We supply titration systems to laboratories and to builders of analysis lines, who set this unit beside their own titrators. We need an automatic bench-top sample processor, run by a computer over USB, that serves beakers one after another, stirs them, holds the electrodes in them and rinses these.

1. Volume is 600 a year, at a works cost of at most €2,400.
2. One load is at least 30 beakers, 55 mm across and 90 mm tall. A second rack takes at least 10 vessels of 64 mm. Racks change without tools.
3. A loaded rack carries 13 kg.
4. Three tools with ground joint 14/15 and two 3 mm tips work in one beaker. The tool holder carries 1.5 kg and bears 30 N downward, this weight included.
5. The middle of the tool group stands within 3 mm of the beaker's middle, and the tools pass from any beaker to any other within 20 s.
6. Vertical travel over the rack is at least 180 mm, for taller vessels later.
7. Rinsing is at least 400 mL/min, from a canister up to 1 m below.
8. It reports a missing beaker and which rack is fitted.
9. Tools stay up when power fails. Force on a trapped hand stays under 150 N (IEC 61010-1).
10. Bench space is 550 mm wide and 750 mm deep, under a shelf at 850 mm. Mass with both racks is at most 25 kg.
11. Rooms reach 40 °C. Spilt reagent must not reach the electronics.
12. Supply is 230 V, 115 W at most, through a C14 inlet. Sockets: one USB type B, two type A, and three 8-pin mini-DIN for our dosing drives.
13. Our splash shield must fit later. Its two side plates are 2 mm thick and 91 mm apart, each with two 11.5 mm holes 41 mm apart.
14. The maker has a general machine shop with sheet-metal work, plastics work and assembly. Suppliers cover castings, forgings, mouldings, profiles, gears, springs, printing, coatings, electronics and catalogue parts.

# The design

**Thirty beakers in 550 mm**

A turntable with a fixed head can serve only one ring. Thirty holes of 56 mm at 58 mm pitch need a radius of 277 mm, so the rack would be over 610 mm wide. A gantry over a 6 x 6 grid at 65 mm pitch would fit, but needs two guided axes of 325 mm beside open acid, and hoses that follow both.

I choose a turntable with two rings and an arm that swings between them. Twenty places lie on radius 208.5 and fourteen on 143, in a rack 480 mm across. The swing axis stands 196 mm behind the turntable's axis and the head's centre 123 mm from the swing axis. The head then reaches radii from 73 to 263 mm, which covers both rings and lets the stirrer pass outside the rim.

**How far and how fast to lift**

The rack's floor is 156 mm above the bench, so a beaker's rim is at 246. The propeller must rise from near the floor to about 255 before anything turns. The lift has 235 mm in all. Over the rack the stirrer meets the floor after 204 mm of it. More travel would lengthen the tower and raise the cable chain's loop by half the addition. The loop already stands at about 740 mm with the lift up, under a shelf at 850.

A mast that rises out of the tower loses. With 235 mm of travel and 74 mm of guide it is 309 mm long, so on a deck at 87 its top never falls below 396. The swing base must come down to 247, so it would hang from a bracket 150 mm long. A carriage inside a fixed column avoids that.

**A screw that holds, and slips on a hand**

A belt would need a brake to hold the tools without power. A Tr12 x 3 screw locks itself. At 500 rpm it gives 25 mm/s. The longest change is 92 mm up, half a turn at 20°/s and 92 mm down: 3.7 + 9 + 3.7 = 16.4 s. A 2 mm lead at the same speed would take over 20 s.

The lift needs 30 N of load and about 20 N of own weight. The 0.42 N·m motor could press much harder on a hand than it may, so a slip coupling limits it. Set to 0.12 N·m, with a smooth nut (efficiency 0.47) and the coupling 5 % high, a blocked lift would press with 124 + 20 N, and 1.5 kg of tools would add 15 N. That makes 159 N, which is over the limit. I set it to 0.10 N·m: 2π x 0.105 x 0.47 / 0.003 + 35 = 138 N at worst, and 2π x 0.10 x 0.3 / 0.003 + 35 = 98 N at the usual efficiency of 0.3. At the usual efficiency, with the coupling 5 % low, that leaves 60 N to lift 50, and a start under full load is to be tested.

With the arm forward, the load's lever to the guide rods is 84 + 123 = 207 mm, and the moment with own weight about 7.9 N·m. Bushes 48 mm apart on two rods carry 82 N each. Dry bushes at friction 0.2 would drag 66 N, more than the 10 N then to spare, so I use four ball bushes (370 N static) on hardened 10 mm rods. At mid-span the rods' bending lowers the head by about 0.2 mm.

**Turning 13 kg with a small stepper**

With all 13 kg in the outer ring, inertia is 0.57 kg·m². Reaching 20°/s in 0.2 s takes 1.0 N·m. A 42 mm stepper of 0.26 N·m, at half its torque and three-quarters current, gives 0.1 N·m. One 8:1 stage would yield about 0.7 N·m. Two stages, 20:100 and 18:144, make 40:1 and give about 3.1 N·m at 80 % efficiency.

A stainless spindle runs in two 6004 bearings, centres 44 mm apart. A half-filled rack tips it with about 65 N x 0.13 m = 8.5 N·m, or 190 N per bearing, which is small for this size.

The swing needs 2 kg x 0.123² x 4.8 rad/s² = 0.15 N·m, plus the pull of the hoses. A 35 mm stepper through 20.25:1 gives 1 N·m rated. Its two 6902 bearings have centres 11 mm apart, so 30 N at the head loads them with about 335 N.

The cost aim rules out encoders: steps are counted from a light barrier on turntable, lift and swing. Gear play adds about ±0.3 mm at the outer ring and ±0.4 at the head, the beaker in its hole ±0.5 and the rack on its guide bolts ±0.5. That makes 1.7 mm of the 3 allowed. The guide bolts must be set by a gauge for this: their screws have 0.25 mm of play each way in the platter, which could turn the rack by another 0.9 mm at the outer ring.

**Five tools in a 55 mm beaker**

The polypropylene head has three 14/15 sockets on a 16 mm radius. Those for stirrer and probe lean 6° inward. Two 3 mm guides take the tips. Three moulded nozzles lean in by 11°, each with three 0.5 mm jets. At 450 mL/min the nine jets run at 7.5 mL/s / 1.77 mm² = 4.2 m/s. The diaphragm pump gives this flow at 0.5 bar. I estimate the line's need at 0.4 bar, with a metre of height in it.

**Keeping spills outside**

The platter's skirt hangs 6.5 mm below the top of a collar on the chassis, so liquid runs outward. The code reader's cable passes a chimney 13 mm above the deck, and the reader's threads are blind. The front cover sits on a sponge seal. Rack plates are of PVC, tool head and nozzles of polypropylene.

**What 600 a year pays for**

- The chassis is sand-cast in A356, then milled and painted. A die would cost too much at this volume. Sand casting asks for 1° of draft and milled pads. Deck and side walls hold about 1,000 cm³: 2.7 kg in aluminium, 7.2 in iron, which would use up nearly all the mass allowance. The platter is cast in A356 too, and turned.
- Column and tower face are 6063 extrusions with screw ports. The column's ends are milled and dowelled, because the upper one aligns the rods and the lower one sets the tower upright.
- Foot plate, head plate, carriage, arm and swing base are milled 6061.
- Rack plates are routed from 5 mm PVC, with no tool. The second rack has a formed ABS tray, a spun stainless cup and a routed top.
- Cheeks, panels and the tower's back are laser-cut steel, bent where needed.
- Tower cap and swing cover are moulded ABS with 1° of draft, since their shapes would take long to mill. The cap's key hole leans 5.5° from the mould's draw and is drilled afterwards.
- Shafts, posts, bearing spacers and handles are turned; gears are hobbed.

Motors, bearings, screw set, coupling, chain, pump, valve, stirrer, probe and 24 V supply are bought.

**Finding the rack and the beaker**

Two tapered guide bolts at unequal radii let the large rack fit one way only, and a hand knob holds it down. Magnets under each rack give its code to six switches. An infrared sensor looks through three holes in the tower's face at the outer ring.

**Leads and hoses**

Three rinsing tubes and three leads pass one chain, gripped in the first and the last link that they pass. A 24-core ribbon joins the boards in base and tower. The sockets on the tower's back differ in pin count, so no plug fits another's socket.

**Assembly and service**

The turntable drive is built on its plate and the tower as a unit; both go onto the chassis. Cover, rail, reader and platter follow, then the bottom plate with supply and main board. Then come swing head, chain and arm, and last the racks and the tools. The swing cover lifts off once the chain's spacer is out. Changing the lift's motor means taking the lift apart; I accept that for a compact foot.

**Check against the brief**

- Cost: not costed, so the €2,400 isn't shown; parts, labour and tooling have to be priced before release. Sand casting, routed racks and counted steps serve it.
- Places: met, 34 for the 30 asked, and 12 for 10 in the second rack, both changed by hand.
- Rack load of 13 kg: to be tested, for the plastic floor's sag. Drive and bearings carry it by calculation.
- Tools: met for sockets and guides, three and two. The chain's grips have no hole for an electrode's lead or the tips' hoses, which must be led past the chain. Lift and bearings carry the 30 N by calculation; the lift's start under it, arm and cheeks are to be tested.
- Centring: 1.7 mm calculated, to be tested. Change time: 16.4 s plus acceleration, to be tested.
- Travel over the rack: met, about 200 mm with a 90 mm beaker, where 180 are asked. The controller must stop before the tool head meets the beaker's rim or the stirrer its floor and, with the head outside the rack, before the arm's hub comes down on a beaker.
- Rinsing: 450 mL/min expected, to be tested.
- Rack code: to be tested, for stray fields between neighbouring places. Missing beakers: to be tested for the outer ring and the second rack, since clear glass reflects little, and missed for the inner ring, which the outer one masks; a spare socket on the swing cover takes an arm-mounted sensor. Every unit must have that sensor; its mount and its sight of clear glass have to be worked out, and it adds to the cost.
- Power failure: the screw locks itself at its usual efficiency of 0.3, but only just with a smooth nut at 0.47, so this is to be tested. Trapped hand: the force isn't yet shown to stay under 150 N. I calculate about 98 N at the usual efficiency and 138 N with a smooth nut and 1.5 kg of tools; the last 12 N rest on estimates of own weight and efficiency, so the force has to be measured before release. The pinch between cheeks and rack rim stays open without a shield, and is freed by driving the lift up, which needs power. Without power, a cranked 13 mm socket key, at most 60 mm tall and packed with each unit, turns the screw's top nut through a plugged hole in the tower cap. The chain's loop stands over this hole and leaves about 70 mm above the cap with the lift down, so the key goes in from the side and works in part turns. Turned clockwise, which also tightens the nut, it raises the lift by 3 mm a turn. No fixed guard can close the pinch, because beakers turn through the same space. Its pressure on a finger is missed: the cheeks' 3 mm lower edges must become broad and blunt. Beside the tower face they have only 1.5 mm free on each side, so a form that clears face, shield and rim has to be worked out, with its pressure then to be tested.
- Space: met, 480 mm wide of 550, about 665 deep of 750 and 740 high of 850. Mass: met, about 20 kg estimated of 25.
- At 40 °C: to be tested. I estimate 71 °C at the swing motor's plate; aluminium pillars lead its heat into the base. Spills: to be tested.
- Power: missed at full load. The supply gives 108 W and then draws 120 at the usual efficiency of 0.9, over the 115 allowed. The main board must limit the load, dosing drives included, to 103 W; the draw at the inlet is then to be tested with these connected. Inlet and sockets: met, one C14, one USB type B, two type A and three 8-pin mini-DIN.
- Splash shield: its mounting is met, by four bosses on the column, whose 11 mm necks stand 41 mm apart and whose flanges hold the plates 91 mm apart. Ahead of them the moving cheeks must run between its plates, which stand 91 mm apart. Round a tower face as wide as the column they would be 94 mm across and strike the plates. The face is therefore 79 mm across and the cheeks 88, which leaves 1.5 mm on each side; this clearance is to be tested. Plates that reach ahead of the cheeks at the arm's height would be struck by the swinging arm, so the shield's reach is to be checked too.

**Open points**

The model that follows still lacks these changes:
- Blunt lower edges for the cheeks, the arm's sensor and the main board's 103 W limit hold up its release.

design.py (build123d, millimetres) builds the pieces and their assembly, and ends with product, the parts list, where each made piece names the folder of its shop programs. Its other words: bodies: what moves as one, the first standing still; joins: how the copies of a body hold; joints: a tree, each at 0 in the pose drawn; after: joints that move first; stops: copies that meet at the end of a range; loops: pins that close a linkage; couples: gears, screws, belts and cables; cables: drawn only; order: each copy with the way it comes from, and how far; show: about six seconds of the product at work; beside: lies by the product; carries: the load of its use; yearly: how many are made in a year; spec: the ratings, loads, sizes and flows of such a product; drives: what moves each axis; tools: tool points with their payload; unit: two parts of one bought reducer or screw. Part 1 of 4:

FILE: design.py
"""Robotic sample processor for titration: turntable, lift tower, swing head and rod stirrer, with two racks."""
import functools
import math

from build123d import *


# ---- Axes. The turntable stands at x = y = 0, the tower behind it.
TOWER_Y = 280  # the lead screw; the tower's pieces are measured from it
SWING_Y = 196  # the swing axis; the swing head's pieces are measured from it
SWING_Z = 297  # top of the swing base
LIFT_RANGE = (-50, 185)
ARM_ANGLE = -4  # from +x
SWING_RANGE = (-94, 23)  # the drive's 117 degrees; the last few bring the head clear of the rack
RACK_ANGLE = -2

# ---- Threads: pitch, tap drill, clearance hole, countersink
PITCH = {3: 0.5, 4: 0.7, 5: 0.8, 6: 1, 8: 1.25}
CORE = {3: 2.5, 4: 3.3, 5: 4.2, 6: 5, 8: 6.8}
CLEAR = {3: 3.4, 4: 4.5, 5: 5.5, 6: 6.6, 8: 9}
SINK = {3: 6.8, 4: 9}
CLINCH = {3: (4.2, 6.3, 1.5), 4: (5.4, 7.9, 2), 5: (6.4, 8.7, 2)}  # hole, body and height of a clinch nut
LEAD_IN = 0.4
BREAK = 0.3  # chamfer on the cut edges that a hand meets
DOWEL, DOWEL_SLIP, DOWEL_SLOT = (4, 10), 4.05, 5.5  # of each pair, one enters a reamed hole and the other a slot, which takes the error of the pitch
DRAFT = 1
SLOPE = math.tan(math.radians(DRAFT))


def polar(radius, *angles):
    return [(radius * math.cos(math.radians(a)), radius * math.sin(math.radians(a))) for a in angles]


def pairs(x, *ys):
    return [(side * x, y) for y in ys for side in (-1, 1)]


def square(pitch, centre=(0, 0), turn=0):
    return [(centre[0] + x, centre[1] + y) for x, y in polar(pitch / math.sqrt(2), *(turn + 45 + 90 * k for k in range(4)))]


# ---- Base
BASE_HALF, RIM_Z, DECK_Z, DECK_T = 140, 15, 87, 6
PARTING_Z = 84
PAD_Z = 88  # machined pads for drive plate, tower and code reader
WALL_IN = 127.4
CHEEK_FRONT, DECK_BACK, RIM_BACK = -6, 342, 320
OVERHANG = [(325, 42), (341.5, 61)]  # the deck shelters the sockets
DRUM_R, DRUM_TOP = 125.5, 107.5
DRUM_CAST_R, DRUM_PAD = 124, (8, 24)  # cover and rail bear on three milled pads
SEAL, SEAL_R, SEAL_LIP = (4, 6), DRUM_R - 2.7, 116  # the sponge strip behind the front cover is squeezed by a third
COLLAR_IN, COLLAR_OUT, COLLAR_TOP = 115, 120.5, 116  # spill collar under the platter
OPENING_R, SEAT_R = 98, 111
RIBS_Y, RIB_T, RIB_H = (122, 234), 5, 18
FRONT_FEET, REAR_FEET = pairs(101, -45), pairs(118, 272)
FOOT_D, FOOT_H, FOOT_SEAT = 38, 13, 5
POST_D = 16  # posts over the front feet
RIM_HOLES = pairs(132.5, 10, 150, 300)
SPOT_FACE = (12, 1.5)  # under the tower's bolts
HARNESS_SLOT = (0, 313.5, 44, 8)  # x, y, length, width
COVER_T, COVER_SPAN, COVER_LINES = 1.5, 174, (36.5, 60)
TAB_SPAN, TAB_TOP = 8, 105  # three tabs of the front cover are clamped behind the rail
RAIL_IN, RAIL_T, RAIL_H, RAIL_Z = DRUM_R + COVER_T, 8, 20, DECK_Z + 1
RAIL_SPAN = 340  # open toward the tower
RAIL_ANGLES, RAIL_SCREW_Z = (-161, -90, -19), RAIL_Z + RAIL_H / 2
SHEET_T, BEND_R, BOTTOM_HALF = 2, 2, 137
VENTS, VENT = [(x, y) for y in (30, 200) for x in range(-60, 61, 10)], (4, 30)
PANEL_HALF, PANEL_H, PANEL_FLANGE, PANEL_CORNER = 124, 65, 18, 4
PANEL_HOLES = [(x, RIM_BACK - 11) for x in (-90, 0, 90)]
INLET_AT, INLET_CUT = (92, 50), (27.5, 32)  # x, z; IEC 60320 C14
SUPPLY_AT, SUPPLY, SUPPLY_HOLES = (0, 125), (129, 97, 30), pairs(52.5, -38.5, 38.5)
EARTH_AT, EARTH_TAG_T, EARTH_WASHER_T, EARTH_NUT_H = (100, 235), 0.8, 0.5, 3.2
EARTH_LEVELS = (RIM_Z, RIM_Z + EARTH_TAG_T + EARTH_WASHER_T + EARTH_NUT_H)  # the inlet's earth goes on first, under a nut of its own, then the supply's
MAINS_CLIP, MOTOR_CLIP, CLIP_BAND, CLIP_H = ((103, 170), 6), ((101, 26), 4), 1.2, 2.6  # screw and bore of the cable clips
HOME_LEAD_D, HOME_CLIPS = 3, ((-84, 62), (-36, 59))  # the table barrier's lead is clipped under the deck, away from the mains, and on the drive plate, inside the vane's track
CHIMNEY_D, CHIMNEY_TOP, READER_BOSS = 22, 100, (10, 4)  # no spill passes the code reader's cable hole or its blind threads

# ---- Boards, each measured from its middle
BOARD_T, BOARD_HOLE = 1.6, 3.2
MAIN_BOARD, MAIN_AT, MAIN_Z = (160, 90), (-35, 272), 23
MAIN_HOLES = [(-74, 24), (-17, 24), (60, 24), (-74, -39), (74, -39)]
PLUGS = {"Small plug": (4, 2.5, 3, (12.4, 5.8)), "Sensor plug": (3, 2.5, 3, (9.9, 5.8)),  # pins, pitch, amperes and body; JST XH, and PH for the 16 V loads
         "Rinse plug": (2, 2.5, 3, (7.4, 5.8)), "Outlet plug": (2, 2, 2, (5.9, 4.5))}  # leads that fit one header have the same pins and rail
MAIN_PLUGS = {"turntable motor": ("Small plug", (55, -39)), "turntable home": ("Sensor plug", (37, -39))}
MAIN_READER_PLUG, MAIN_POWER_PLUG, MAIN_RIBBON_PLUG = (10, -39), (72, -15), (35, 10)
BUS_SOCKETS_X, USB_A_X, USB_B_X = (-65, -47, -29), (-4, 17), 42
BUS_SOCKET, USB_A, USB_B, SOCKET_OUT = (14, 13, 13), (14.5, 14, 7), (12, 16, 11), 0.8
USB_B_MOUTH, USB_B_TONGUE, USB_PLUG_L = (8.5, 7.8, 1), (5.6, 3.2, 0.3), 34
SOCKET_EDGE, BUS_LEGS = MAIN_BOARD[1] / 2 + SOCKET_OUT, pairs(5.7, -1)
USB_LEGS_Y, USB_A_LEG, USB_B_LEG = SOCKET_EDGE - 10.35, 6.6, 6
TOWER_BOARD, TOWER_BOARD_Z, TOWER_BOARD_HOLES = (58, 140), 395, pairs(24, -65, 65)
TOWER_PLUGS = {"lift motor": ("Small plug", (-18, -50)), "detector": ("Sensor plug", (17, -50)), "lift home": ("Sensor plug", (-1, 64)),
               "pump": ("Rinse plug", (-2.5, -50)), "valve": ("Rinse plug", (15.5, -40)), "stirrer": ("Outlet plug", (-20.5, -40)), "outlet": ("Outlet plug", (-2.5, -40))}
TOWER_SWING_PLUG, TOWER_RIBBON_PLUG = (-13, -30), (0, -62)
READER_BOARD, READER_Y, READER_Z, READER_HOLES, READER_PLUG = (22, 56), 169, 138, [(6, -22), (6, 22)], (6.5, 0)
CODE_X, CODE_PLACES = -3, [9 * k - 22.5 for k in range(6)]  # six magnet places give the rack's code
READER_BOX, READER_WALL, READER_EARS, READER_EAR_T = (30, 64, 56), 1.8, pairs(20, 0), 2.5  # it ends inside the spare rack's skirt
PLUG_H, CABLE_HOLE = 10, 14  # a lead's plug passes the hole

# ---- Turntable: 20:100 and 18:144 make 40 to 1
FINE, COARSE, BACKLASH = 0.5, 0.8, 0.06  # modules
MOTOR_TEETH, TABLE_FIRST, TABLE_PINION, TABLE_WHEEL = 20, 100, 18, 144
PLATE_R, PLATE_T = 110, 6
PLATE_TOP = PAD_Z + PLATE_T
PLATE_HOLES, PLATE_DOWELS = polar(104.5, 45, 135, 225, 315), polar(104.5, 0, 180)
AXLE_AT = (0, -COARSE * (TABLE_PINION + TABLE_WHEEL) / 2)
TABLE_MOTOR_AT = (FINE * (MOTOR_TEETH + TABLE_FIRST) / 2, AXLE_AT[1])
NEMA17, NEMA14, PILOT_D = 31, 26, 22.1  # screw squares and pilot bore of the NEMA frames
PLATE_CABLE_HOLES = [(74, -48), (-74.5, 38)]
HOUSING_R, HOUSING_FLANGE, HOUSING_Z, HOUSING_HOLES = 28, (38, 6), (-20, 38), polar(33, 45, 135, 225, 315)
HOUSING_KEEPERS = polar(24.3, 30, 150, 270)
BIG_BEARING, LIP = (20, 42, 12), 2  # 6004
SPACER_L = HOUSING_Z[1] - HOUSING_Z[0] - LIP - 2 * BIG_BEARING[2]
SPINDLE_Z, SPINDLE_FLANGE, SPINDLE_HOLES = 145, (30, 8), polar(22, 45, 135, 225, 315)
SPINDLE_STEPS = (-13, -68, -69.6, -76, -92)  # shoulder, journal, relief, M20 x 1, wheel seat
SPINDLE_NECK = 18.4
SPINDLE_PILOT, SPINDLE_SEAT, SPINDLE_KEY = (20, 5.5), 16, (5, 12, -84.5)  # key: width, length, middle
TABLE_WHEEL_HUB, TABLE_WHEEL_TEETH = (16, 16.5), (7.5, 15.5)
TABLE_WHEEL_Z = SPINDLE_Z + SPINDLE_STEPS[3] - TABLE_WHEEL_HUB[1]
AXLE_JOURNAL, AXLE_FLANGE, AXLE_PILOT, AXLE_STUD, AXLE_RELIEF = (6, 26), (16, 4), (8, 5.5), (6, 16), (4.6, 1.5)  # diameter and length; for the stud, the height of its end above the flange
CLUSTER_Z, CLUSTER_TEETH, CLUSTER_L, CLUSTER_SEAT, CLUSTER_BORE = 59.1, 15, 23.8, 12, 8
TABLE_FIRST_FACE, TABLE_FIRST_HUB = 5, (9, 8.5)
PINION_TEETH, PINION_HUB, PINION_SCREW_Z = 7, (4.25, 14), 10.5
PRESS, DOWEL_PRESS = 0.03, 0.02  # the pinions' seats are knurled as well
TABLE_HOME = (0, 88)
PLATTER_R, PLATTER_T, PLATTER_SKIRT, PLATTER_Z = 126, 6, 4, 109.5
GUIDE_BOLTS, GUIDE_BOLT = [(-60, 0), (50, 0)], (16, 20)  # unequal radii, so that a rack fits one way only
GUIDE_TIP, GUIDE_SLOT = 13, 19  # tapered bolts, one of them in a slot, so that a slanting rack doesn't wedge
VANE_T, VANE_FOOT, VANE_BLADE, VANE_HOLES = 1, (14, 9), (6, 12.5), pairs(3.5, -5.5)  # the blade passes 1.3 clear of its barrier's screw heads
BARRIER_HOLES = pairs(9.5, 0)

# ---- Racks
RACK_T, RACK_Z, RACK_R, RACK_FLOOR_R, RACK_OPENING = 5, SPINDLE_Z + PLATTER_T, 240, 236, 71
PLACE_D = 56  # for beakers of 55
RACK_PLACES = polar(208.5, *(171 + 18 * k for k in range(20))) + polar(143, *(171 + 360 / 14 * k for k in range(14)))
RACK_POSTS, RACK_POST = polar(171, 0, 54, 108, 180, 234, 288), (18, 42)
RACK_FEET, RACK_FOOT = polar(212, *range(54, 360, 72)), (12, 6, 3)  # diameter, height, seat; they pass outside the code reader
HANDLE_H, HANDLE_R, HANDLE_WAIST, HANDLE_FOOT = 55, 34.5, 20, 33
KNOB_R, KNOB_H, KNOB_NECK = 24, 11, (12, 1.5)
HANDLE_HOLES, RACK_THREAD = polar(16, 90, 210, 330), 13
KNOB_SCREW, KNOB_BORE, KNOB_GAP = 70, (12.9, 7.5), 0.5  # the screw's head bears on the handle, and the knob only turns it
MAGNET_HOLDER, MAGNET_HOLDER_HOLES, MAGNET, RACK_CODE, SPARE_CODE = (16, 78, 5), [(0, -33), (0, 33)], (6, 3), (0, 2, 5), (1, 4)
TURNED_OVER = (2, 5)  # these go in with the other pole up: magnets on both sides of an empty place face opposite ways, so that their fields cancel at its switch
SPARE_AT, SPARE_ANGLE, SPARE_R, SPARE_OPENING = (393, -176), 9.5, 208, 69
SPARE_ROW, SPARE_PLACE_D = 166, 65
SPARE_PLACES, SPARE_POSTS = polar(SPARE_ROW, *range(0, 360, 30)), polar(105, 90, 210, 330)
TRAY_SHEET, TRAY_T, TRAY_FLOOR, TRAY_LIP = 4, 2.4, 15, 20  # the sheet thins as it is formed
TRAY_FLAT = SPARE_ROW + SPARE_PLACE_D / 2 + 0.5  # the floor is flat under the whole of each place
TRAY_SCREWS, TRAY_GUIDE_D = polar(104, *range(0, 360, 60)), 20  # the tray clears the guide bolts, and the hub fits them
HUB_T, HUB_R, HUB_H = 1, (119, 124), 42.5  # the cup under the spare rack's top plate, mostly
SPARE_HANDLE_H, SPARE_HANDLE_R = 68, 35.5

# ---- Tower
TOWER_HALF, FACE_Y, SLOT_Y, WEB_Y, BACK_Y = 42.5, -35, (-18.5, -12.5), 26, 66
FACE_HALF, FACE_CORNER = 39.5, 7  # narrower than the column, so that the cheeks run between the splash shield's plates
COLUMN_WALL, FACE_WALL, FOOT_T = 3, 2.5, 12
COLUMN_Z, COLUMN_L = PAD_Z + FOOT_T, 386
COLUMN_TOP = COLUMN_Z + COLUMN_L
COLUMN_PORTS, FACE_PORTS, PORT_R, PORT_DEPTH = pairs(35.5, 33), pairs(19, -27.5), 4.5, 16
TOWER_BOLTS, TOWER_DOWELS = pairs(31, -16, 53), [(0, -27), (0, 48)]
COLUMN_DOWELS, SEAT_DOWEL_X = pairs(35.5, 41.5), 20  # they set foot plate, head plate and rod seat on the column, which is drilled for them from the solid
FACE_GAP = 0.5  # the face hangs from the head plate, clear of the foot plate
DETECTOR_Z, DETECTOR_PITCH, DETECTOR_HOLE = 218, 9, 5
DETECTOR_RIB = (9, 6, -27)  # x, width, back
SHIELD_Y, SHIELD_Z, SHIELD_BOSS, SHIELD_KNOB = 18, (427, 468), (18, 3, 11, 5.5), (17, 11, 10)
KNOB_RECESS = (9, 2)
KNOB_RELIEF, SHIELD_WALL = (3, 1.5), 4.5
BACK_SCREWS_Y, BACK_SCREWS_Z, BACK_FLANGE = 56.5, (220, 372), 18
BACK_PLAY = 0.8  # for the bent width, the extrusion's mouth and the paint on both; the screws draw the flanges out to the walls
BACK_HALF = TOWER_HALF - COLUMN_WALL - BACK_PLAY / 2
WEB_CABLE_HOLES = [(22, 120), (-22, 120), (0, 474)]  # x, z
ROD_D, RODS = 10, pairs(26, 0)
SEAT_Z, SEAT_T, SEAT_HALF, SEAT_FRONT, ROD_DEPTH = 141, 10, 36, -22, 7  # the plate that carries rods and motor
SEAT_TONGUE = 13.5  # half its width; the face is screwed to it from the front
HEAD_T, HEAD_HALF, HEAD_Y = 16, 40, (-32.6, 66.1)
SMALL_BEARING, HEAD_KEEPERS = (8, 22, 7), polar(14, 90, 270)  # 608
LEAD, LEAD_D, LEAD_Z = 3, 12, 173  # Tr12 x 3
COUPLING_Z, COUPLING, SLIP_TORQUE = 152, (20, 32), 0.10  # the coupling slips at this many N m, which limits the lift's force
COUPLING_ROOM = (22, 29)  # the carriage comes down over it
CARRIAGE_Z, CARRIAGE_H, CARRIAGE_HALF, CARRIAGE_Y = 207, 74, 37, (-14, 22)
BALL_BUSH, CUP_PRESS = (17, 26), 0.04  # KH 1026, whose drawn cup closes to size in its bore
NUT_BODY, NUT_FLANGE, NUT_HOLES = (20, 25), (32, 5), polar(13.2, 45, 225)
LIFT_HOME = (24, 18.7)
BUFFER_D, LOWER_BUFFER, UPPER_BUFFER = 19, CARRIAGE_Z + LIFT_RANGE[0] - SEAT_Z - SEAT_T, COLUMN_TOP - CARRIAGE_Z - CARRIAGE_H - LIFT_RANGE[1]
CHEEK_T, CHEEK_X, CHEEK_H, CHEEK_IN = 3, 44, 71, 8
CHEEK_NOSE, CHEEK_TIP = -50, -32  # the slant clears the rack's rim at the foot of the lift
CHEEK_SCREW_X, CHEEK_SCREWS_Z, CHEEK_DOWELS_Z = 14, (243, 264), (232, 275)  # the cheeks are reamed after bending, from the inside of the leg
BAR_Y, BAR_H, BAR_SCREWS_Z = (35, 44), 24, (-5.5, -18.5)
BAR_PLAY, BAR_LEAD_IN = 0.3, 0.8  # the bar slides in between the cheeks, and its countersunk screws centre it and draw them in
BAR_HALF = CHEEK_X - CHEEK_T - BAR_PLAY / 2
BAR_HOLES, BAR_DOWELS, HOLDER_SCREWS = pairs(16, -9.5), pairs(28, -9.5), [(0, -5), (0, -17)]  # x, z
CAP_WALL, CAP_HALF, CAP_NOSE_HALF, CAP_Y, CAP_WING_Y = 2.5, 47, 43, (-35.5, 69.2), -8
CAP_SKIRT, CAP_STEP, CAP_GAP = -14, (18, 32), 0.3
CAP_EDGE = 1.5
CAP_LEAST_CORNER = 2.6  # inside, the upright corners begin with this radius, and the roof's edges have half the wall
CAP_CROWN = [(CAP_WING_Y, 29), (8, 40, 40), (46, 46, 90), (CAP_Y[1], 41)]
CAP_SLOPE = [(CAP_Y[0], 17.5), (-12, 38, 6), (22, 41.3)]
CAP_SCREWS_X = (32, 36)  # front, rear
KEY_HOLE, KEY_PLUG = 19, (22, 1.5, 5)  # a socket key turns the screw's nut through it; the plug's head, its height and the shank's length

# ---- On the tower's back, as x and z
PUMP_AT, PUMP_HOLE, PUMP_SCREWS = (-15, 212), 29, pairs(12, -15, 15)
VALVE_AT, VALVE_SCREWS, VALVE_LEAD = (-8, 272), pairs(8, -8), (0, 6)
PUMP_H, PUMP_PORTS, VALVE_H, VALVE_PORTS = 34, [(-7, -9), (-7, 9)], 30, [(0, -8), (0, 8)]  # inlet below, outlet above
DISTRIBUTOR_AT, DISTRIBUTOR, DISTRIBUTOR_PORTS, DISTRIBUTOR_SCREWS = (-9, 340), (52, 40, 16), (-4, 8, 20), pairs(18, -13)
TUBE_D, FEED_D = 3, 6  # a tube of 3 x 2 to each nozzle; suction and common line are 6 x 4
NIPPLE = {6: (TUBE_D, 2, 11, 9), 8: (FEED_D, 4, 14, 14)}  # by its thread: tube, bore, shoulder and height
NIPPLE_THREAD, NIPPLE_CORD, NIPPLE_GROOVE = 12, 1, 0.8  # the O-ring is squeezed by a fifth
TOWER_SOCKETS, SOCKET_HOLE = {"outlet": (24, 250), "stirrer": (24, 275), "swing": (24, 300)}, 10.2
CONTACTS = {3: polar(1.7, 0, 90, 180), 4: pairs(1.7, -0.5) + pairs(1.1, 1.45), 5: polar(1.8, *range(0, 360, 72)), 8: [(0, 0), *polar(1.9, *range(-45, 226, 45))]}  # M8 sockets; each takes only its own plug

# ---- Cable chain
LINK_PITCH, LINK_W, LINK_H, LINK_PLATE, LINK_PIN = 32, 58, 24, 2.4, 6
LINK_ANGLES = [0] * 4 + [27, 55, 80, 100, 125, 153] + [180] * 5  # from upright, rear leg first
LINK_RANGE = (-3, 55)  # a link bends one way, and has play the other
BENDING = range(4, 13)  # the links that turn within the lift's travel
CHAIN_PINS = [(361.5, 453)]
for angle in LINK_ANGLES:
    CHAIN_PINS.append((CHAIN_PINS[-1][0] - LINK_PITCH * math.sin(math.radians(angle)), CHAIN_PINS[-1][1] + LINK_PITCH * math.cos(math.radians(angle))))
LINK_BAR = (2, 13)  # thickness and width of the cross bars
LINES = {"tube 3": (-20, TUBE_D), "tube 2": (-16, TUBE_D), "tube 1": (-12, TUBE_D), "probe": (-5, 2.5), "stirrer": (4, 4), "swing": (17, 4.5)}  # x and diameter
LINES_Y, GRIPPED, GRIP_LIP, GRIP_SQUEEZE = 5, (0, len(LINK_ANGLES) - 2), (0.8, 1.5), 0.3  # an insert grips all lines in the first and the last link that they pass
END_L, END_HOLES = 42, pairs(18, 16, 35)  # x, and distance from the pin
HOLDER_HALF, HOLDER_Z, HOLDER_T, HEAD_ROOM = 23, (-23, 152), 3, 9
END_Y = CHAIN_PINS[-1][0] + LINK_H / 2 - SWING_Y
CHAIN_SPACER = (11, round(BAR_Y[1] - END_Y))  # its top below the pin, and its thickness; with it off, the swing cover lifts freely

# ---- Swing head: 20:72 and 16:90 make 20.25 to 1
SWING_R, SWING_HALF, SWING_BASE_T = 38, 36, 16
HOOD_H, HOOD_WALL, HOOD_BACK, HOOD_EDGE = 76, 2, 43.5, 4
HOOD_SOCKETS = [(-17, -4), (1, -4)]  # for the swing lead, and for the beaker sensor that some arms carry
HOOD_SCREWS_Y = (2, 32)  # on the right side
SWING_FIRST, SWING_PINION, SWING_WHEEL = 72, 16, 90
SWING_FIRST_FACE, SWING_FIRST_HUB = 4, (6, 8)
IDLER_ANGLE = 56.5
IDLER_AT = polar(FINE * (SWING_PINION + SWING_WHEEL) / 2, IDLER_ANGLE)[0]
SWING_MOTOR_AT = (IDLER_AT[0] - FINE * (MOTOR_TEETH + SWING_FIRST) / 2, IDLER_AT[1])
SWING_BEARING, SWING_KEEPERS = (15, 28, 7), polar(17, 0, 180)  # 6902
SWING_BOSS_R, SWING_BOSS_H = 20.5, 4
SWING_SPACER_L = SWING_BASE_T + SWING_BOSS_H - LIP - 2 * SWING_BEARING[2]
SWING_PILLARS, PILLAR_H, SWING_PLATE_T = [(-29, 22), *pairs(25, -16)], 30, 6
PILLAR_ACROSS = 7  # stout aluminium pillars lead the motor's heat out of the closed cover into base and arm
SWING_CABLE_HOLE, MOTOR_SPOT = (-12, -6), (6.5, 1)
SHAFT_FLANGE, SHAFT_SEAT, SHAFT_KEY, SHAFT_HOLES = (16, 7), (12, 13.7), (4, 8, 8.7), polar(12, 60, 180, 300)
SWING_WHEEL_HUB, SWING_WHEEL_TEETH, SWING_VANE_R, SWING_HOME_ANGLE = (9.5, 10), (3, 7.5), 20, -90
IDLER_STEPS, IDLER_SEAT, IDLER_BUSH = (-3, 0.85, 3, 16, 24.5, 29.15, 33), 6.5, 5.5
STOP_R, STOP_ANGLE, STOP_D, STOP_OUT = 26, 160, 4, 3.5
STOP_SLOT = (STOP_D + 1, STOP_OUT + 0.5)  # width and depth
ARM_L, ARM_T, ARM_W, ARM_R, ARM_BORE = 123, 14, 14, 34, 58
ARM_TOP = SWING_Z - SWING_BASE_T - 0.5
HEAD_RIM, HEAD_H = (32, 2), 20
TAPER_D, TAPER = 14.5, 0.1  # sockets of ground joint 14/15; those of the nozzles are size 9
SOCKET_R, TOOL_TILT, STIRRER_ANGLE, PROBE_ANGLE, ELECTRODE_ANGLE = 16, 6, 180, -60, 60
TIP_GUIDES = polar(11, 0, 120)  # for a burette tip and an aspiration tip
PROBE_L = 100  # its clear stem ends beside the propeller
STIRRER_H, STIRRER_R, SLEEVE_AT, SLEEVE_L = 132, 12.3, Location((8, 0, 0), (0, 30, 0)), 9
STIRRER_SCREWS = [(80, TAPER_D / 2 + 0.2, 4.5), (125, STIRRER_R, 127)]  # angle, radius and height
NOZZLE_R, NOZZLE_TILT, NOZZLE_ANGLES = 22, 11, (0, 120, 240)
NOZZLE_D, NOZZLE_H, NOZZLE_DOME, DOME_Z = 9, 13, 3, -28  # the tip is a closed dome
NOZZLE_BORE, WEDGED = (4.8, 3.6), 0.02  # the bore at the top and in the dome
JET_D, JET_SLANT, JET_ANGLES = 0.5, 40, (-55, 0, 55)  # a jet to the tool on each side and one across the head, all high on the shafts
NOZZLE_KEY, KEY_NOTCH = (3, 6.4, 4.5), (3, 6.5, 6.5)  # width, reach and depth of the rib that aims a nozzle, and of its notch in the head

UP = (Align.CENTER, Align.CENTER, Align.MIN)
DOWN = (Align.CENTER, Align.CENTER, Align.MAX)
SUBTRACT = Mode.SUBTRACT


# ---- Features
def outline(points, plane=Plane.XY):
    """A flat face through the points; a third number rounds that corner."""
    face = Face(Wire.make_polygon([p[:2] for p in points]))
    for x, y, radius in (p for p in points if len(p) > 2):
        face = face.fillet_2d(radius, [min(face.vertices(), key=lambda v: math.dist((v.X, v.Y), (x, y)))])
    return (face if face.normal_at().Z > 0 else -face).moved(plane.location)


def turned(points):
    """Revolves a section of (radius, z) about z."""
    revolve(outline(points, Plane.XZ), Axis.Z)


def both_sides(points):
    """A section from its right half."""
    return points + [(-p[0], *p[1:]) for p in reversed(points)]


def on(points, z, up=1):
    """Places on a level face that looks up (1) or down (-1)."""
    return [Plane((x, y, z), (1, 0, 0), (0, 0, up)).location for x, y in points]


def on_y(points, y, way):
    """Places (x, z) on an upright face that looks along y."""
    return [Plane((x, y, z), (-way, 0, 0), (0, way, 0)).location for x, z in points]


def on_sides(points, x):
    """Places (y, z) on the left and the right face."""
    return [Plane((side * x, y, z), (0, side, 0), (side, 0, 0)).location for side in (-1, 1) for y, z in points]


def moved(points, by):
    return [(x + by[0], y + by[1]) for x, y in points]


def turn(points, angle):
    return [polar(math.hypot(x, y), math.degrees(math.atan2(y, x)) + angle)[0] for x, y in points]


def drilled(places, d, depth):
    with Locations(*places):
        Cylinder(d / 2, depth, align=DOWN, mode=SUBTRACT)


def bored(places, d, depth):
    """A hole that fits, with its lead-in."""
    drilled(places, d, depth)
    with Locations(*places):
        Cone(d / 2, d / 2 + LEAD_IN, LEAD_IN, align=DOWN, mode=SUBTRACT)


def reamed(places, d, depth, deeper=1):
    """A blind hole that fits; the drill goes deeper than the reamer."""
    bored(places, d, depth)
    drilled(places, round(d - 0.2, 1), depth + deeper)


def tapped(places, size, depth):
    """A blind thread; the drill goes three pitches deeper."""
    drilled(places, size, depth)
    drilled(places, CORE[size], depth + 3 * PITCH[size])


def countersunk(places, size, depth):
    drilled(places, CLEAR[size], depth)
    with Locations(*places):
        Cone(CLEAR[size] / 2, SINK[size] / 2, (SINK[size] - CLEAR[size]) / 2, align=DOWN, mode=SUBTRACT)


def slot(x, y, length, width, angle=0):
    with BuildSketch() as shape:
        with Locations((x, y)):
            SlotOverall(length, width, rotation=angle)
    return shape.sketch.face()


def dowel_slot(place):
    return slot(0, 0, DOWEL_SLOT, DOWEL_SLIP).moved(place)


def dowelled(places, depth, through=False):
    """Room for a pair of dowels: a reamed hole, and a slot along x of the second place."""
    (bored if through else reamed)(places[:1], DOWEL_SLIP, depth)
    extrude(dowel_slot(places[1]), depth, dir=-places[1].z_axis.direction, mode=SUBTRACT)


def key_seat(radius, key):
    """DIN 6885 A seat on the shaft's +x side."""
    extrude(key_floor(radius, key), key[0], dir=(1, 0, 0), mode=SUBTRACT)


def key_floor(radius, key):
    width, length, middle = key
    return slot(0, middle, length, width, 90).moved(Plane.YZ.offset(radius - key_depth(width)).location)


def key_depth(width):
    return width / 2 + 0.5


def key_top(radius, width):
    return radius - key_depth(width) + width + 0.3


def teeth(module, count, z):
    """Involute outline, 20 degrees, a tooth on +x."""
    pitch = module * count / 2
    base, root, tip = pitch * math.cos(math.radians(20)), pitch - 1.25 * module, pitch + module
    involute = lambda r: math.tan(a := math.acos(min(base / r, 1))) - a
    half = lambda r: math.degrees((math.pi * module / 2 - BACKLASH) / (2 * pitch) + involute(pitch) - involute(r))
    low, edges = max(base, root), []
    for k in range(count):
        at = lambda r, side, tooth=k: Vector(*polar(r, 360 * tooth / count + side * half(r))[0], z)
        edges += [Edge.make_three_point_arc(*(at(r, side) for r in (low, pitch, tip))) for side in (-1, 1)]
        edges += [Edge.make_line(at(tip, -1), at(tip, 1)), Edge.make_line(at(root, 1), at(root, -1, k + 1))]
        edges += [Edge.make_line(at(root, side), at(low, side)) for side in (-1, 1) if low > root]
    return Face(Wire(edges))


def meshing(turned_by, count, toward, other):
    """The angle of a gear of 'other' teeth that lies in the direction 'toward' from one of 'count' teeth."""
    return toward + 180 + 180 / other - (turned_by - toward) * count / other


def ring(inner, outer, low, high, edge=0.3):
    """Section of a ring with its outer edges broken."""
    return [(inner, low), (outer - edge, low), (outer, low + edge), (outer, high - edge), (outer - edge, high), (inner, high)]


# ---- Base
def chassis_blank(stock=0):
    """The casting, parted just under the deck's top; stock lies on the rim and on the pads."""
    under, rim, pad = DECK_Z - DECK_T, RIM_Z - stock, PAD_Z + stock
    lean = lambda z: abs(z - PARTING_Z) * SLOPE
    with BuildPart() as blank:
        section = [(WALL_IN - (under - RIM_Z) * SLOPE, under, 4), (WALL_IN + stock * SLOPE, rim), (BASE_HALF - lean(rim), rim), (BASE_HALF + lean(DECK_Z), DECK_Z, 3)]
        extrude(outline(both_sides(section), Plane.XZ), DECK_BACK + 10, both=True)
        side = [(CHEEK_FRONT + lean(rim), rim), (RIM_BACK - stock / 5, rim), (*OVERHANG[0], 8), (*OVERHANG[1], 8), (DECK_BACK, DECK_Z, 2), (CHEEK_FRONT - lean(DECK_Z), DECK_Z, 2)]
        extrude(outline(side, Plane.YZ), BASE_HALF + 10, both=True, mode=Mode.INTERSECT)
        drilled(on([(0, 0)], DECK_Z), 2 * SEAT_R - 4, DECK_T)
        lip = PARTING_Z - SEAL[1]
        turned([(OPENING_R + lean(under), under), (SEAL_LIP, under, 1.5), (SEAL_LIP + 0.3, lip, 1), (SEAL_R - lean(lip), lip, 1), (SEAL_R, PARTING_Z),
                (DRUM_CAST_R, PARTING_Z), (DRUM_CAST_R - lean(DRUM_TOP), DRUM_TOP, 1.5), (COLLAR_OUT, DRUM_TOP, 1),
                (COLLAR_OUT - 0.2, COLLAR_TOP, 1.5), (COLLAR_IN + lean(COLLAR_TOP), COLLAR_TOP, 1.5), (COLLAR_IN, DECK_Z, 3), (SEAT_R, DECK_Z),
                (SEAT_R - (pad - DECK_Z) * SLOPE, pad), (OPENING_R + lean(pad), pad), (OPENING_R, PARTING_Z)])
        with BuildSketch(Plane.XY.offset(PARTING_Z)):
            with Locations(*[Rot(Z=angle) * Pos(DRUM_R - 2, 0) for angle in RAIL_ANGLES]):
                RectangleRounded(*DRUM_PAD, 3)
        extrude(amount=TAB_TOP + 0.5 - PARTING_Z, taper=DRAFT)
        with Locations(*on(moved(READER_HOLES + READER_EARS, (0, READER_Y)), under, -1)):
            Cone(READER_BOSS[0] / 2 + 0.5, READER_BOSS[0] / 2, READER_BOSS[1], align=UP)
        for y in RIBS_Y:
            rib = both_sides([(RIB_T / 2, under - RIB_H, 2), (RIB_T / 2 + 0.5, under, 3), (RIB_T + 2, under), (RIB_T + 2, under + 1)])
            extrude(outline(rib, Plane.YZ).moved(Pos(Y=y)), WALL_IN + 2, both=True)
        with Locations(*on(FRONT_FEET, rim)):
            Cone(POST_D / 2 - stock * SLOPE, POST_D / 2 + (under - RIM_Z) * SLOPE, under - rim, align=UP)
        with BuildSketch(Plane.XY.offset(DECK_Z)):
            with Locations((0, TOWER_Y + (FACE_Y + BACK_Y) / 2 - 4)):
                RectangleRounded(2 * TOWER_HALF + 2, BACK_Y - FACE_Y - 6, 5)
            with Locations((0, READER_Y)):
                RectangleRounded(2 * READER_EARS[1][0] + 12, READER_BOX[1], 5)
        extrude(amount=pad - DECK_Z, taper=DRAFT)
    return blank.part


def rail_places(radius):
    return [Plane((x, y, RAIL_SCREW_Z), (0, 0, 1), (x, y, 0)).location for x, y in polar(radius, *RAIL_ANGLES)]


def tower_pad(chassis):
    return chassis.faces().filter_by(Plane.XY).filter_by_position(Axis.Z, PAD_Z - 0.1, PAD_Z + 0.1).sort_by(Axis.Y)[-1]


def make_chassis():
    tower, reader = (0, TOWER_Y), (0, READER_Y)
    with BuildPart() as chassis:
        add(chassis_blank())
        chamfer(chassis.edges().group_by(Axis.Z)[0] + tower_pad(chassis).outer_wire().edges(), BREAK)
        with Locations(*on([reader], PAD_Z)):
            Cylinder(CHIMNEY_D / 2, CHIMNEY_TOP - PAD_Z, align=UP)
        through = PAD_Z - DECK_Z + DECK_T
        cut = outline([(DRUM_R, DECK_Z - DECK_T), (RAIL_IN + 2, DECK_Z - DECK_T), (RAIL_IN + 2, DRUM_TOP), (DRUM_R, DRUM_TOP)], Plane.XZ)
        revolve([cut.rotate(Axis.Z, angle - TAB_SPAN) for angle in RAIL_ANGLES], Axis.Z, 2 * TAB_SPAN, mode=SUBTRACT)
        drilled(on(PLATE_HOLES + [MOTOR_CLIP[0], HOME_CLIPS[0]], PAD_Z), 4, through)
        bored(on(PLATE_DOWELS + moved(TOWER_DOWELS, tower), PAD_Z), 5 - DOWEL_PRESS, through)
        drilled(on(moved(TOWER_BOLTS, tower), PAD_Z), CLEAR[6], through)
        drilled(on(moved(TOWER_BOLTS, tower), DECK_Z - DECK_T, -1), *SPOT_FACE)
        tapped(on(moved(READER_HOLES + READER_EARS, reader), PAD_Z), 3, 7)
        drilled(on([reader], CHIMNEY_TOP), CABLE_HOLE, CHIMNEY_TOP - PAD_Z + through)
        extrude(slot(*HARNESS_SLOT).moved(Pos(Z=PAD_Z)), -through, mode=SUBTRACT)
        tapped(on(RIM_HOLES, RIM_Z, -1), 4, 10)
        tapped(on(FRONT_FEET, RIM_Z, -1), 5, 12)
        tapped(rail_places(DRUM_R), 3, 7.5)
    return chassis.part


def make_front_cover():
    """It ends level with the deck, so that a spill behind the rail drains out under it."""
    with BuildPart() as cover:
        section = outline([(DRUM_R, FOOT_H + BREAK), (DRUM_R + BREAK, FOOT_H), (RAIL_IN - BREAK, FOOT_H), (RAIL_IN, FOOT_H + BREAK), (RAIL_IN, DECK_Z), (DRUM_R, DECK_Z)], Plane.XZ)
        for z in COVER_LINES:
            section -= outline([(RAIL_IN - 0.3, z - 0.15), (RAIL_IN + 1, z - 0.15), (RAIL_IN + 1, z + 0.15), (RAIL_IN - 0.3, z + 0.15)], Plane.XZ)
        revolve(section.rotate(Axis.Z, -90 - COVER_SPAN / 2), Axis.Z, COVER_SPAN)
        tab = outline([(DRUM_R, DECK_Z), (RAIL_IN, DECK_Z), (RAIL_IN, TAB_TOP), (DRUM_R, TAB_TOP)], Plane.XZ)
        revolve([tab.rotate(Axis.Z, angle - TAB_SPAN / 2) for angle in RAIL_ANGLES], Axis.Z, TAB_SPAN)
        drilled(rail_places(RAIL_IN + 1), CLEAR[3], COVER_T + 2)
    return cover.part


def make_rail():
    with BuildPart() as rail:
        section = outline([(RAIL_IN, RAIL_Z), (RAIL_IN + RAIL_T, RAIL_Z), (RAIL_IN + RAIL_T, RAIL_Z + RAIL_H), (RAIL_IN, RAIL_Z + RAIL_H)], Plane.XZ)
        revolve(section.rotate(Axis.Z, -90 - RAIL_SPAN / 2), Axis.Z, RAIL_SPAN)
        countersunk(rail_places(RAIL_IN + RAIL_T), 3, RAIL_T + 1)
    return rail.part


def make_bottom_plate():
    with BuildPart() as plate:
        extrude(outline(both_sides([(BOTTOM_HALF, CHEEK_FRONT + 3, 2), (BOTTOM_HALF, RIM_BACK, 3)])), SHEET_T)
        Cylinder(DRUM_R - 0.2, SHEET_T, align=UP)
        extrude([slot(x, y, VENT[1], VENT[0], 90) for x, y in VENTS], SHEET_T, dir=(0, 0, 1), mode=SUBTRACT)
        chamfer(plate.edges().group_by(Axis.Z)[0], BREAK)
        for points, d in ((RIM_HOLES + PANEL_HOLES, CLEAR[4]), (FRONT_FEET, CLEAR[5]), (REAR_FEET, CLINCH[5][0]), (moved(SUPPLY_HOLES, SUPPLY_AT), CLEAR[3]),
                          (moved(MAIN_HOLES, MAIN_AT), 4.2), ([EARTH_AT, MAINS_CLIP[0]], 4)):
            drilled(on(points, SHEET_T), d, SHEET_T)
    return plate.part


def panel_windows():
    """x, z above the bottom plate, width, height, corner radius."""
    level = MAIN_Z + BOARD_T - RIM_Z
    return [(INLET_AT[0], INLET_AT[1] - RIM_Z, *INLET_CUT, 1), (MAIN_AT[0] + USB_B_X, level + USB_B[2] / 2, USB_B[0], USB_B[2] - 1, 1),
            *[(MAIN_AT[0] + x, level + USB_A[2] / 2, USB_A[0] + 1, USB_A[2], 1) for x in USB_A_X],
            *[(MAIN_AT[0] + x, level + BUS_SOCKET[2] / 2, 12.5, 12.5, 6) for x in BUS_SOCKETS_X]]


def make_rear_panel():
    with BuildPart() as panel:
        extrude(outline([(-PANEL_FLANGE, 0), (0, 0, BEND_R + SHEET_T), (0, PANEL_H), (-SHEET_T, PANEL_H), (-SHEET_T, SHEET_T, BEND_R), (-PANEL_FLANGE, SHEET_T)], Plane.YZ), PANEL_HALF, both=True)
        extrude(outline(both_sides([(PANEL_HALF, 0), (PANEL_HALF, PANEL_H, PANEL_CORNER)]), Plane.XZ), PANEL_FLANGE, mode=Mode.INTERSECT)
        with BuildSketch(Plane.XZ):
            for x, z, width, height, corner in panel_windows():
                with Locations((x, z)):
                    RectangleRounded(width, height, corner)
        extrude(amount=SHEET_T, mode=SUBTRACT)
        drilled(on(moved(PANEL_HOLES, (0, -RIM_BACK)), SHEET_T), CLINCH[4][0], SHEET_T)
    return panel.part


def make_board(size, holes):
    with BuildPart() as board:
        Box(*size, BOARD_T, align=UP)
        drilled(on(holes, BOARD_T), BOARD_HOLE, BOARD_T)
    return board.part


def make_main_board():
    with BuildPart() as board:
        add(make_board(MAIN_BOARD, MAIN_HOLES))
        for x, leg in [(USB_B_X, USB_B_LEG)] + [(x, USB_A_LEG) for x in USB_A_X]:  # the legs of the sockets' shells
            drilled(on(moved(pairs(leg, USB_LEGS_Y), (x, 0)), BOARD_T), 2.3, BOARD_T)
        for x in BUS_SOCKETS_X:
            drilled(on(moved(BUS_LEGS, (x, SOCKET_EDGE - BUS_SOCKET[1] / 2)), BOARD_T), 1.6, BOARD_T)
        drilled(on(moved(pairs(2, 0.55), MAIN_POWER_PLUG), BOARD_T), 1.7, BOARD_T)
    return board.part


def make_tower_board():
    return make_board(TOWER_BOARD, TOWER_BOARD_HOLES)


def make_reader_board():
    return make_board(READER_BOARD, READER_HOLES)


def reader_body(wall):
    """The reader housing's outside, or with its wall the room inside."""
    width, length, height = READER_BOX
    with BuildPart() as body:
        with BuildSketch():
            RectangleRounded(width - 2 * wall, length - 2 * wall, 4.5 - wall)
        extrude(amount=height - wall, taper=DRAFT)
        fillet(body.edges().group_by(Axis.Z)[-1], 2.5 - wall)
        if not wall:
            extrude(slot(0, 0, 2 * READER_EARS[1][0] + 10, 10), READER_EAR_T, taper=DRAFT)
    return body.part


def make_reader_housing():
    with BuildPart() as housing:
        add(reader_body(0))
        add(reader_body(READER_WALL), mode=SUBTRACT)
        drilled(on(READER_EARS, READER_EAR_T), CLEAR[3], READER_EAR_T)
    return housing.part


# ---- Turntable
def make_drive_plate():
    with BuildPart() as plate:
        Cylinder(PLATE_R, PLATE_T, align=UP)
        bored(on([(0, 0)], PLATE_T), 2 * HOUSING_R, PLATE_T)
        bored(on([TABLE_MOTOR_AT], PLATE_T), PILOT_D, PLATE_T)
        bored(on([AXLE_AT], 0, -1), AXLE_PILOT[0], PLATE_T)
        for points, d in ((PLATE_HOLES, CLEAR[4]), (PLATE_DOWELS, 5.05), (HOUSING_HOLES + [HOME_CLIPS[1]], 4), (square(NEMA17, TABLE_MOTOR_AT), CLEAR[3]),
                          (moved(BARRIER_HOLES, TABLE_HOME), 3), (PLATE_CABLE_HOLES, CABLE_HOLE)):
            drilled(on(points, PLATE_T), d, PLATE_T)
    return plate.part


def make_spindle_housing():
    (low, high), (flange, thick), seat, c = HOUSING_Z, HOUSING_FLANGE, BIG_BEARING[1] / 2, LEAD_IN
    spigot = HOUSING_R - 0.02
    with BuildPart() as housing:
        turned([(seat - 2.5, low), (spigot - 1, low), (spigot, low + 1), (spigot, 0), (flange - c, 0), (flange, c), (flange, thick - c), (flange - c, thick), (HOUSING_R, thick),
                (HOUSING_R, high - c), (HOUSING_R - c, high), (seat + c, high), (seat, high - c), (seat, low + LIP), (seat - 2.5, low + LIP)])
        drilled(on(HOUSING_HOLES, thick), CLEAR[4], thick)
        tapped(on(HOUSING_KEEPERS, high), 3, 7)
    return housing.part


def make_inner_spacer():
    with BuildPart() as spacer:
        turned(ring(BIG_BEARING[0] / 2 + 0.1, 12.5, 0, SPACER_L))
    return spacer.part


def make_outer_spacer():
    with BuildPart() as spacer:
        turned(ring(18.5, BIG_BEARING[1] / 2 - 0.05, 0, SPACER_L))
    return spacer.part


def make_spindle():
    (flange, thick), (shoulder, journal, relief, thread, end), c = SPINDLE_FLANGE, SPINDLE_STEPS, LEAD_IN
    r, seat, pilot, top = BIG_BEARING[0] / 2, SPINDLE_SEAT / 2 - 0.01, SPINDLE_PILOT[0] / 2 - 0.02, SPINDLE_PILOT[1]
    with BuildPart() as spindle:
        turned([(0, end), (seat - c, end), (seat, end + c), (seat, thread), (r - 0.7, thread), (r, thread + 0.7), (r, relief), (SPINDLE_NECK / 2, relief), (SPINDLE_NECK / 2, journal), (r, journal),
                (r, shoulder), (13, shoulder), (13, -thick), (flange - c, -thick), (flange, c - thick), (flange, -c), (flange - c, 0), (pilot, 0), (pilot, top - c), (pilot - c, top), (0, top)])
        key_seat(SPINDLE_SEAT / 2, SPINDLE_KEY)
        drilled(on(SPINDLE_HOLES, 0), 4, thick)
        tapped(on([(0, 0)], top), 8, 18)
        tapped(on([(0, 0)], end, -1), 6, 14)
    return spindle.part


def make_axle():
    """The first wheel's axle: its pilot is pressed into the drive plate, and a nut draws the flange up."""
    (journal, length), (flange, thick), (pilot, seat), (stud, top), (neck, relief), c = AXLE_JOURNAL, AXLE_FLANGE, AXLE_PILOT, AXLE_STUD, AXLE_RELIEF, LEAD_IN
    r, end, tight = journal / 2 - 0.01, -thick - length, (pilot + PRESS) / 2
    with BuildPart() as axle:
        turned([(0, end), (r - c, end), (r, end + c), (r, -thick), (flange / 2 - c, -thick), (flange / 2, c - thick), (flange / 2, 0), (tight, 0), (tight, seat - c), (tight - c, seat),
                (neck / 2, seat), (neck / 2, seat + relief), (stud / 2, seat + relief), (stud / 2, top - 0.7), (stud / 2 - 0.7, top), (0, top)])
        tapped(on([(0, 0)], end, -1), 3, 7)
    return axle.part


def keyed_wheel(module, count, hub, face, bore, key):
    with BuildPart() as wheel:
        extrude(teeth(module, count, face[0]), face[1] - face[0], dir=(0, 0, 1))
        Cylinder(*hub, align=UP)
        bored(on([(0, 0)], 0, -1), bore, hub[1])
        Box(key_top(bore / 2, key), key, hub[1], align=(Align.MIN, Align.CENTER, Align.MIN), mode=SUBTRACT)
    return wheel.part


def pressed_wheel(count, face, hub, bore):
    with BuildPart() as wheel:
        extrude(teeth(FINE, count, 0), face, dir=(0, 0, 1))
        Cylinder(*hub, align=UP)
        bored(on([(0, 0)], 0, -1), bore, hub[1])
    return wheel.part


def make_table_wheel():
    return keyed_wheel(COARSE, TABLE_WHEEL, TABLE_WHEEL_HUB, TABLE_WHEEL_TEETH, SPINDLE_SEAT, SPINDLE_KEY[0])


def make_table_first_wheel():
    return pressed_wheel(TABLE_FIRST, TABLE_FIRST_FACE, TABLE_FIRST_HUB, CLUSTER_SEAT)

def make_table_pinion():
    seat = (CLUSTER_SEAT + PRESS) / 2
    with BuildPart() as pinion:
        turned([(0, 0), (seat, 0), (seat, CLUSTER_L - 1), (seat - LEAD_IN, CLUSTER_L), (0, CLUSTER_L)])
        extrude(teeth(COARSE, TABLE_PINION, 0), CLUSTER_TEETH, dir=(0, 0, 1))
        bored(on([(0, 0)], CLUSTER_L) + on([(0, 0)], 0, -1), CLUSTER_BORE, CLUSTER_L)
    return pinion.part


def pinion_screw_hole():
    return on_sides([(0, PINION_SCREW_Z)], PINION_HUB[0])[1:]


def make_motor_pinion():
    with BuildPart() as pinion:
        extrude(teeth(FINE, MOTOR_TEETH, 0), PINION_TEETH, dir=(0, 0, 1))
        Cylinder(*PINION_HUB, align=UP)
        bored(on([(0, 0)], PINION_HUB[1]), 5.02, PINION_HUB[1])
        drilled(pinion_screw_hole(), 3, PINION_HUB[0])
    return pinion.part


def platter_vane_holes():
    return turn(moved(VANE_HOLES, TABLE_HOME), -RACK_ANGLE)


def make_platter():
    low, inner = PLATTER_Z - SPINDLE_Z, PLATTER_R - PLATTER_SKIRT
    with BuildPart() as platter:
        turned([(0, 0), (inner, 0, 3), (inner, low), (PLATTER_R - 0.5, low), (PLATTER_R, low + 0.5), (PLATTER_R, PLATTER_T, 3), (0, PLATTER_T)])
        bored(on([(0, 0)], 0, -1), SPINDLE_PILOT[0], PLATTER_T)
        countersunk(on(SPINDLE_HOLES, PLATTER_T), 4, PLATTER_T)
        drilled(on(GUIDE_BOLTS, PLATTER_T), CLEAR[5], PLATTER_T)
        drilled(on(platter_vane_holes(), PLATTER_T), 3, PLATTER_T)
    return platter.part


def make_guide_bolt():
    r, height = GUIDE_BOLT[0] / 2 - 0.1, GUIDE_BOLT[1]
    with BuildPart() as bolt:
        turned([(0, 0), (r, 0), (r, RACK_T), (GUIDE_TIP / 2, height - 1.5), (GUIDE_TIP / 2 - 1.5, height), (0, height)])
        tapped(on([(0, 0)], 0, -1), 5, 11)
    return bolt.part


def make_vane():
    t, (width, depth), (blade, height) = VANE_T, VANE_FOOT, VANE_BLADE
    with BuildPart() as vane:
        extrude(outline([(-depth, 0), (t / 2, 0, 2 * t), (t / 2, height), (-t / 2, height), (-t / 2, t, t), (-depth, t)], Plane.YZ), blade / 2, both=True)
        extrude(outline(both_sides([(width / 2, -depth, 1), (width / 2, -2.5 * t, 1)])), t)
        drilled(on(VANE_HOLES, t), BOARD_HOLE, t)
    return vane.part


# ---- Racks
def rack_top(radius, opening, places, d, posts):
    with BuildPart() as plate:
        with BuildSketch():
            Circle(radius)
            Circle(opening, mode=SUBTRACT)
            with Locations(*places):
                Circle(d / 2, mode=SUBTRACT)
        extrude(amount=RACK_T)
        countersunk(on(posts, RACK_T), 4, RACK_T)
    return plate.part


def make_rack_top():
    return rack_top(RACK_R, RACK_OPENING, RACK_PLACES, PLACE_D, RACK_POSTS)


def make_spare_top():
    return rack_top(SPARE_R, SPARE_OPENING, SPARE_PLACES, SPARE_PLACE_D, SPARE_POSTS)


def magnet_holder_holes():
    return turn(moved(MAGNET_HOLDER_HOLES, (CODE_X, READER_Y)), -RACK_ANGLE)


def guide_slot():
    return slot(*GUIDE_BOLTS[1], GUIDE_SLOT, GUIDE_BOLT[0])


def make_rack_floor():
    with BuildPart() as plate:
        Cylinder(RACK_FLOOR_R, RACK_T, align=UP)
        drilled(on([(0, 0)], RACK_T), CLEAR[8], RACK_T)
        drilled(on(GUIDE_BOLTS[:1], RACK_T), GUIDE_BOLT[0], RACK_T)
        extrude(guide_slot(), RACK_T, dir=(0, 0, 1), mode=SUBTRACT)
        countersunk(on(RACK_POSTS + HANDLE_HOLES, 0, -1), 4, RACK_T)
        drilled(on(magnet_holder_holes() + RACK_FEET, RACK_T), 3, RACK_T)
    return plate.part


def make_rack_post():
    d, length = RACK_POST
    with BuildPart() as post:
        turned(ring(0, d / 2, 0, length))
        tapped(on([(0, 0)], 0, -1) + on([(0, 0)], length), 4, RACK_THREAD)
    return post.part


def make_rack_handle():
    with BuildPart() as handle:
        turned([(0, 0), (HANDLE_FOOT, 0), (HANDLE_FOOT, 12, 6), (HANDLE_WAIST, 20, 8), (HANDLE_WAIST, 33, 6), (HANDLE_R, 40, 8), (HANDLE_R, HANDLE_H - 3, 8), (HANDLE_WAIST, HANDLE_H), (0, HANDLE_H)])
        drilled(on([(0, 0)], HANDLE_H), CLEAR[8], HANDLE_H)
        tapped(on(HANDLE_HOLES, 0, -1), 4, RACK_THREAD)
    return handle.part


def make_fixing_knob():
    neck, high = KNOB_NECK
    with BuildPart() as knob:
        turned([(0, 0), (neck, 0), (neck, high), (KNOB_R - 0.5, high), (KNOB_R, high + 0.5), (KNOB_R, high + KNOB_H, 1), (0, high + KNOB_H)])
        drilled(on([(0, 0)], 0, -1), *KNOB_BORE)  # the screw's knurled head is pressed in
    return knob.part


def make_magnet_holder():
    width, length, height = MAGNET_HOLDER
    with BuildPart() as holder:
        with BuildSketch():
            RectangleRounded(width, length, 4)
        extrude(amount=height)
        drilled(on([(0, y) for y in CODE_PLACES], height), MAGNET[0] + 0.1, MAGNET[1] + 0.1)
        countersunk(on(MAGNET_HOLDER_HOLES, 0, -1), 3, height)
    return holder.part


def tray_section(wall):
    """The tray's upper side, or with its wall the underside; the sheet gathers in the narrow lip."""
    foot, top, crest = TRAY_FLAT + 1.2 + 0.8 * wall, TRAY_LIP - 1.2 * wall, TRAY_T + 0.9 - wall
    return [(0, TRAY_FLOOR - wall), (foot, TRAY_FLOOR - wall, 1.4 + wall), (foot + 0.9, top, crest), (SPARE_R - 0.4 - wall, top, crest), (SPARE_R - wall, 0)]


def make_spare_tray():
    with BuildPart() as tray:
        turned(tray_section(0) + tray_section(TRAY_T)[::-1])
        drilled(on(GUIDE_BOLTS, TRAY_FLOOR), TRAY_GUIDE_D, TRAY_T)
        countersunk(on(TRAY_SCREWS, TRAY_FLOOR - TRAY_T, -1), 3, TRAY_T)
    return tray.part


def hub_section(wall):
    return [(0, wall), (HUB_R[0] - 0.9 * wall, wall, 5 - wall), (HUB_R[1] - wall, HUB_H)]


def make_spare_hub():
    with BuildPart() as hub:
        turned(hub_section(0) + hub_section(HUB_T)[::-1])
        drilled(on(GUIDE_BOLTS[:1], HUB_T), GUIDE_BOLT[0], HUB_T)
        extrude(guide_slot(), HUB_T, dir=(0, 0, 1), mode=SUBTRACT)
        floor = hub.faces().filter_by(Plane.XY).sort_by(Axis.Z)[1]
        chamfer(hub.edges().group_by(Axis.Z)[-1] + floor.inner_wires().edges(), BREAK)
        drilled(on(SPARE_POSTS + TRAY_SCREWS + [(0, 0)], HUB_T), 4, HUB_T)  # the tray's screws have room for its growth in a warm wash
    return hub.part


def make_spare_handle():
    top, r = SPARE_HANDLE_H, SPARE_HANDLE_R
    with BuildPart() as handle:
        turned([(0, 0), (HANDLE_FOOT, 0), (HANDLE_FOOT, 12, 6), (HANDLE_WAIST + 2, 20, 8), (HANDLE_WAIST + 2, 38, 8), (r, 47, 10), (r, top - 7, 11), (14, top, 40), (0, top)])
        tapped(on([(0, 0)], 0, -1), 4, RACK_THREAD)
    return handle.part


# ---- Tower
def column_section():
    inner, back = TOWER_HALF - COLUMN_WALL, WEB_Y + COLUMN_WALL
    x, y = COLUMN_DOWELS[1]
    half = [(TOWER_HALF - SHIELD_WALL, WEB_Y), (TOWER_HALF - SHIELD_WALL, SHIELD_Y - 5), (inner, SHIELD_Y - 8), (inner, SLOT_Y[1], 0.5),
            (TOWER_HALF, SLOT_Y[1], 0.5), (TOWER_HALF, BACK_Y, 2), (inner, BACK_Y, 0.5), (inner, y + PORT_R, 1), (x - PORT_R, y + PORT_R, PORT_R), (x - PORT_R, back, 1)]
    return outline(both_sides(half)) - [Face(Wire.make_circle(CORE[5] / 2, Plane((*p, 0)))) for p in COLUMN_PORTS]


def column_holes():
    """The cross holes, with z from the column's foot."""
    level = lambda points: moved(points, (0, -COLUMN_Z))
    web = lambda points: on_y(level(points), WEB_Y + COLUMN_WALL, 1)
    return {"seat": web([(x, SEAT_Z + SEAT_T / 2) for x, _ in RODS]), "board": web(moved(TOWER_BOARD_HOLES, (0, TOWER_BOARD_Z))), "cable": web(WEB_CABLE_HOLES),
            "seat dowel": on_y(level(pairs(SEAT_DOWEL_X, SEAT_Z + SEAT_T / 2)), WEB_Y, -1), "end dowel": on(COLUMN_DOWELS, COLUMN_L) + on(COLUMN_DOWELS, 0, -1),
            "shield": on_sides(level([(SHIELD_Y, z) for z in SHIELD_Z]), TOWER_HALF), "back": on_sides(level([(BACK_SCREWS_Y, z) for z in BACK_SCREWS_Z]), TOWER_HALF)}


def make_column():
    holes = column_holes()
    with BuildPart() as column:
        extrude(column_section(), COLUMN_L, dir=(0, 0, 1))
        drilled(on(COLUMN_PORTS, COLUMN_L) + on(COLUMN_PORTS, 0, -1), 5, PORT_DEPTH)
        for name, d in (("seat", CLEAR[4]), ("board", 3), ("cable", CABLE_HOLE)):
            drilled(holes[name], d, COLUMN_WALL)
        bored(holes["seat dowel"], DOWEL_SLIP, COLUMN_WALL)
        reamed(holes["end dowel"], DOWEL[0] - DOWEL_PRESS, DOWEL[1] / 2, 0.5)
        drilled(holes["shield"], 4, SHIELD_WALL)
        countersunk(holes["back"], 3, COLUMN_WALL)
    return column.part
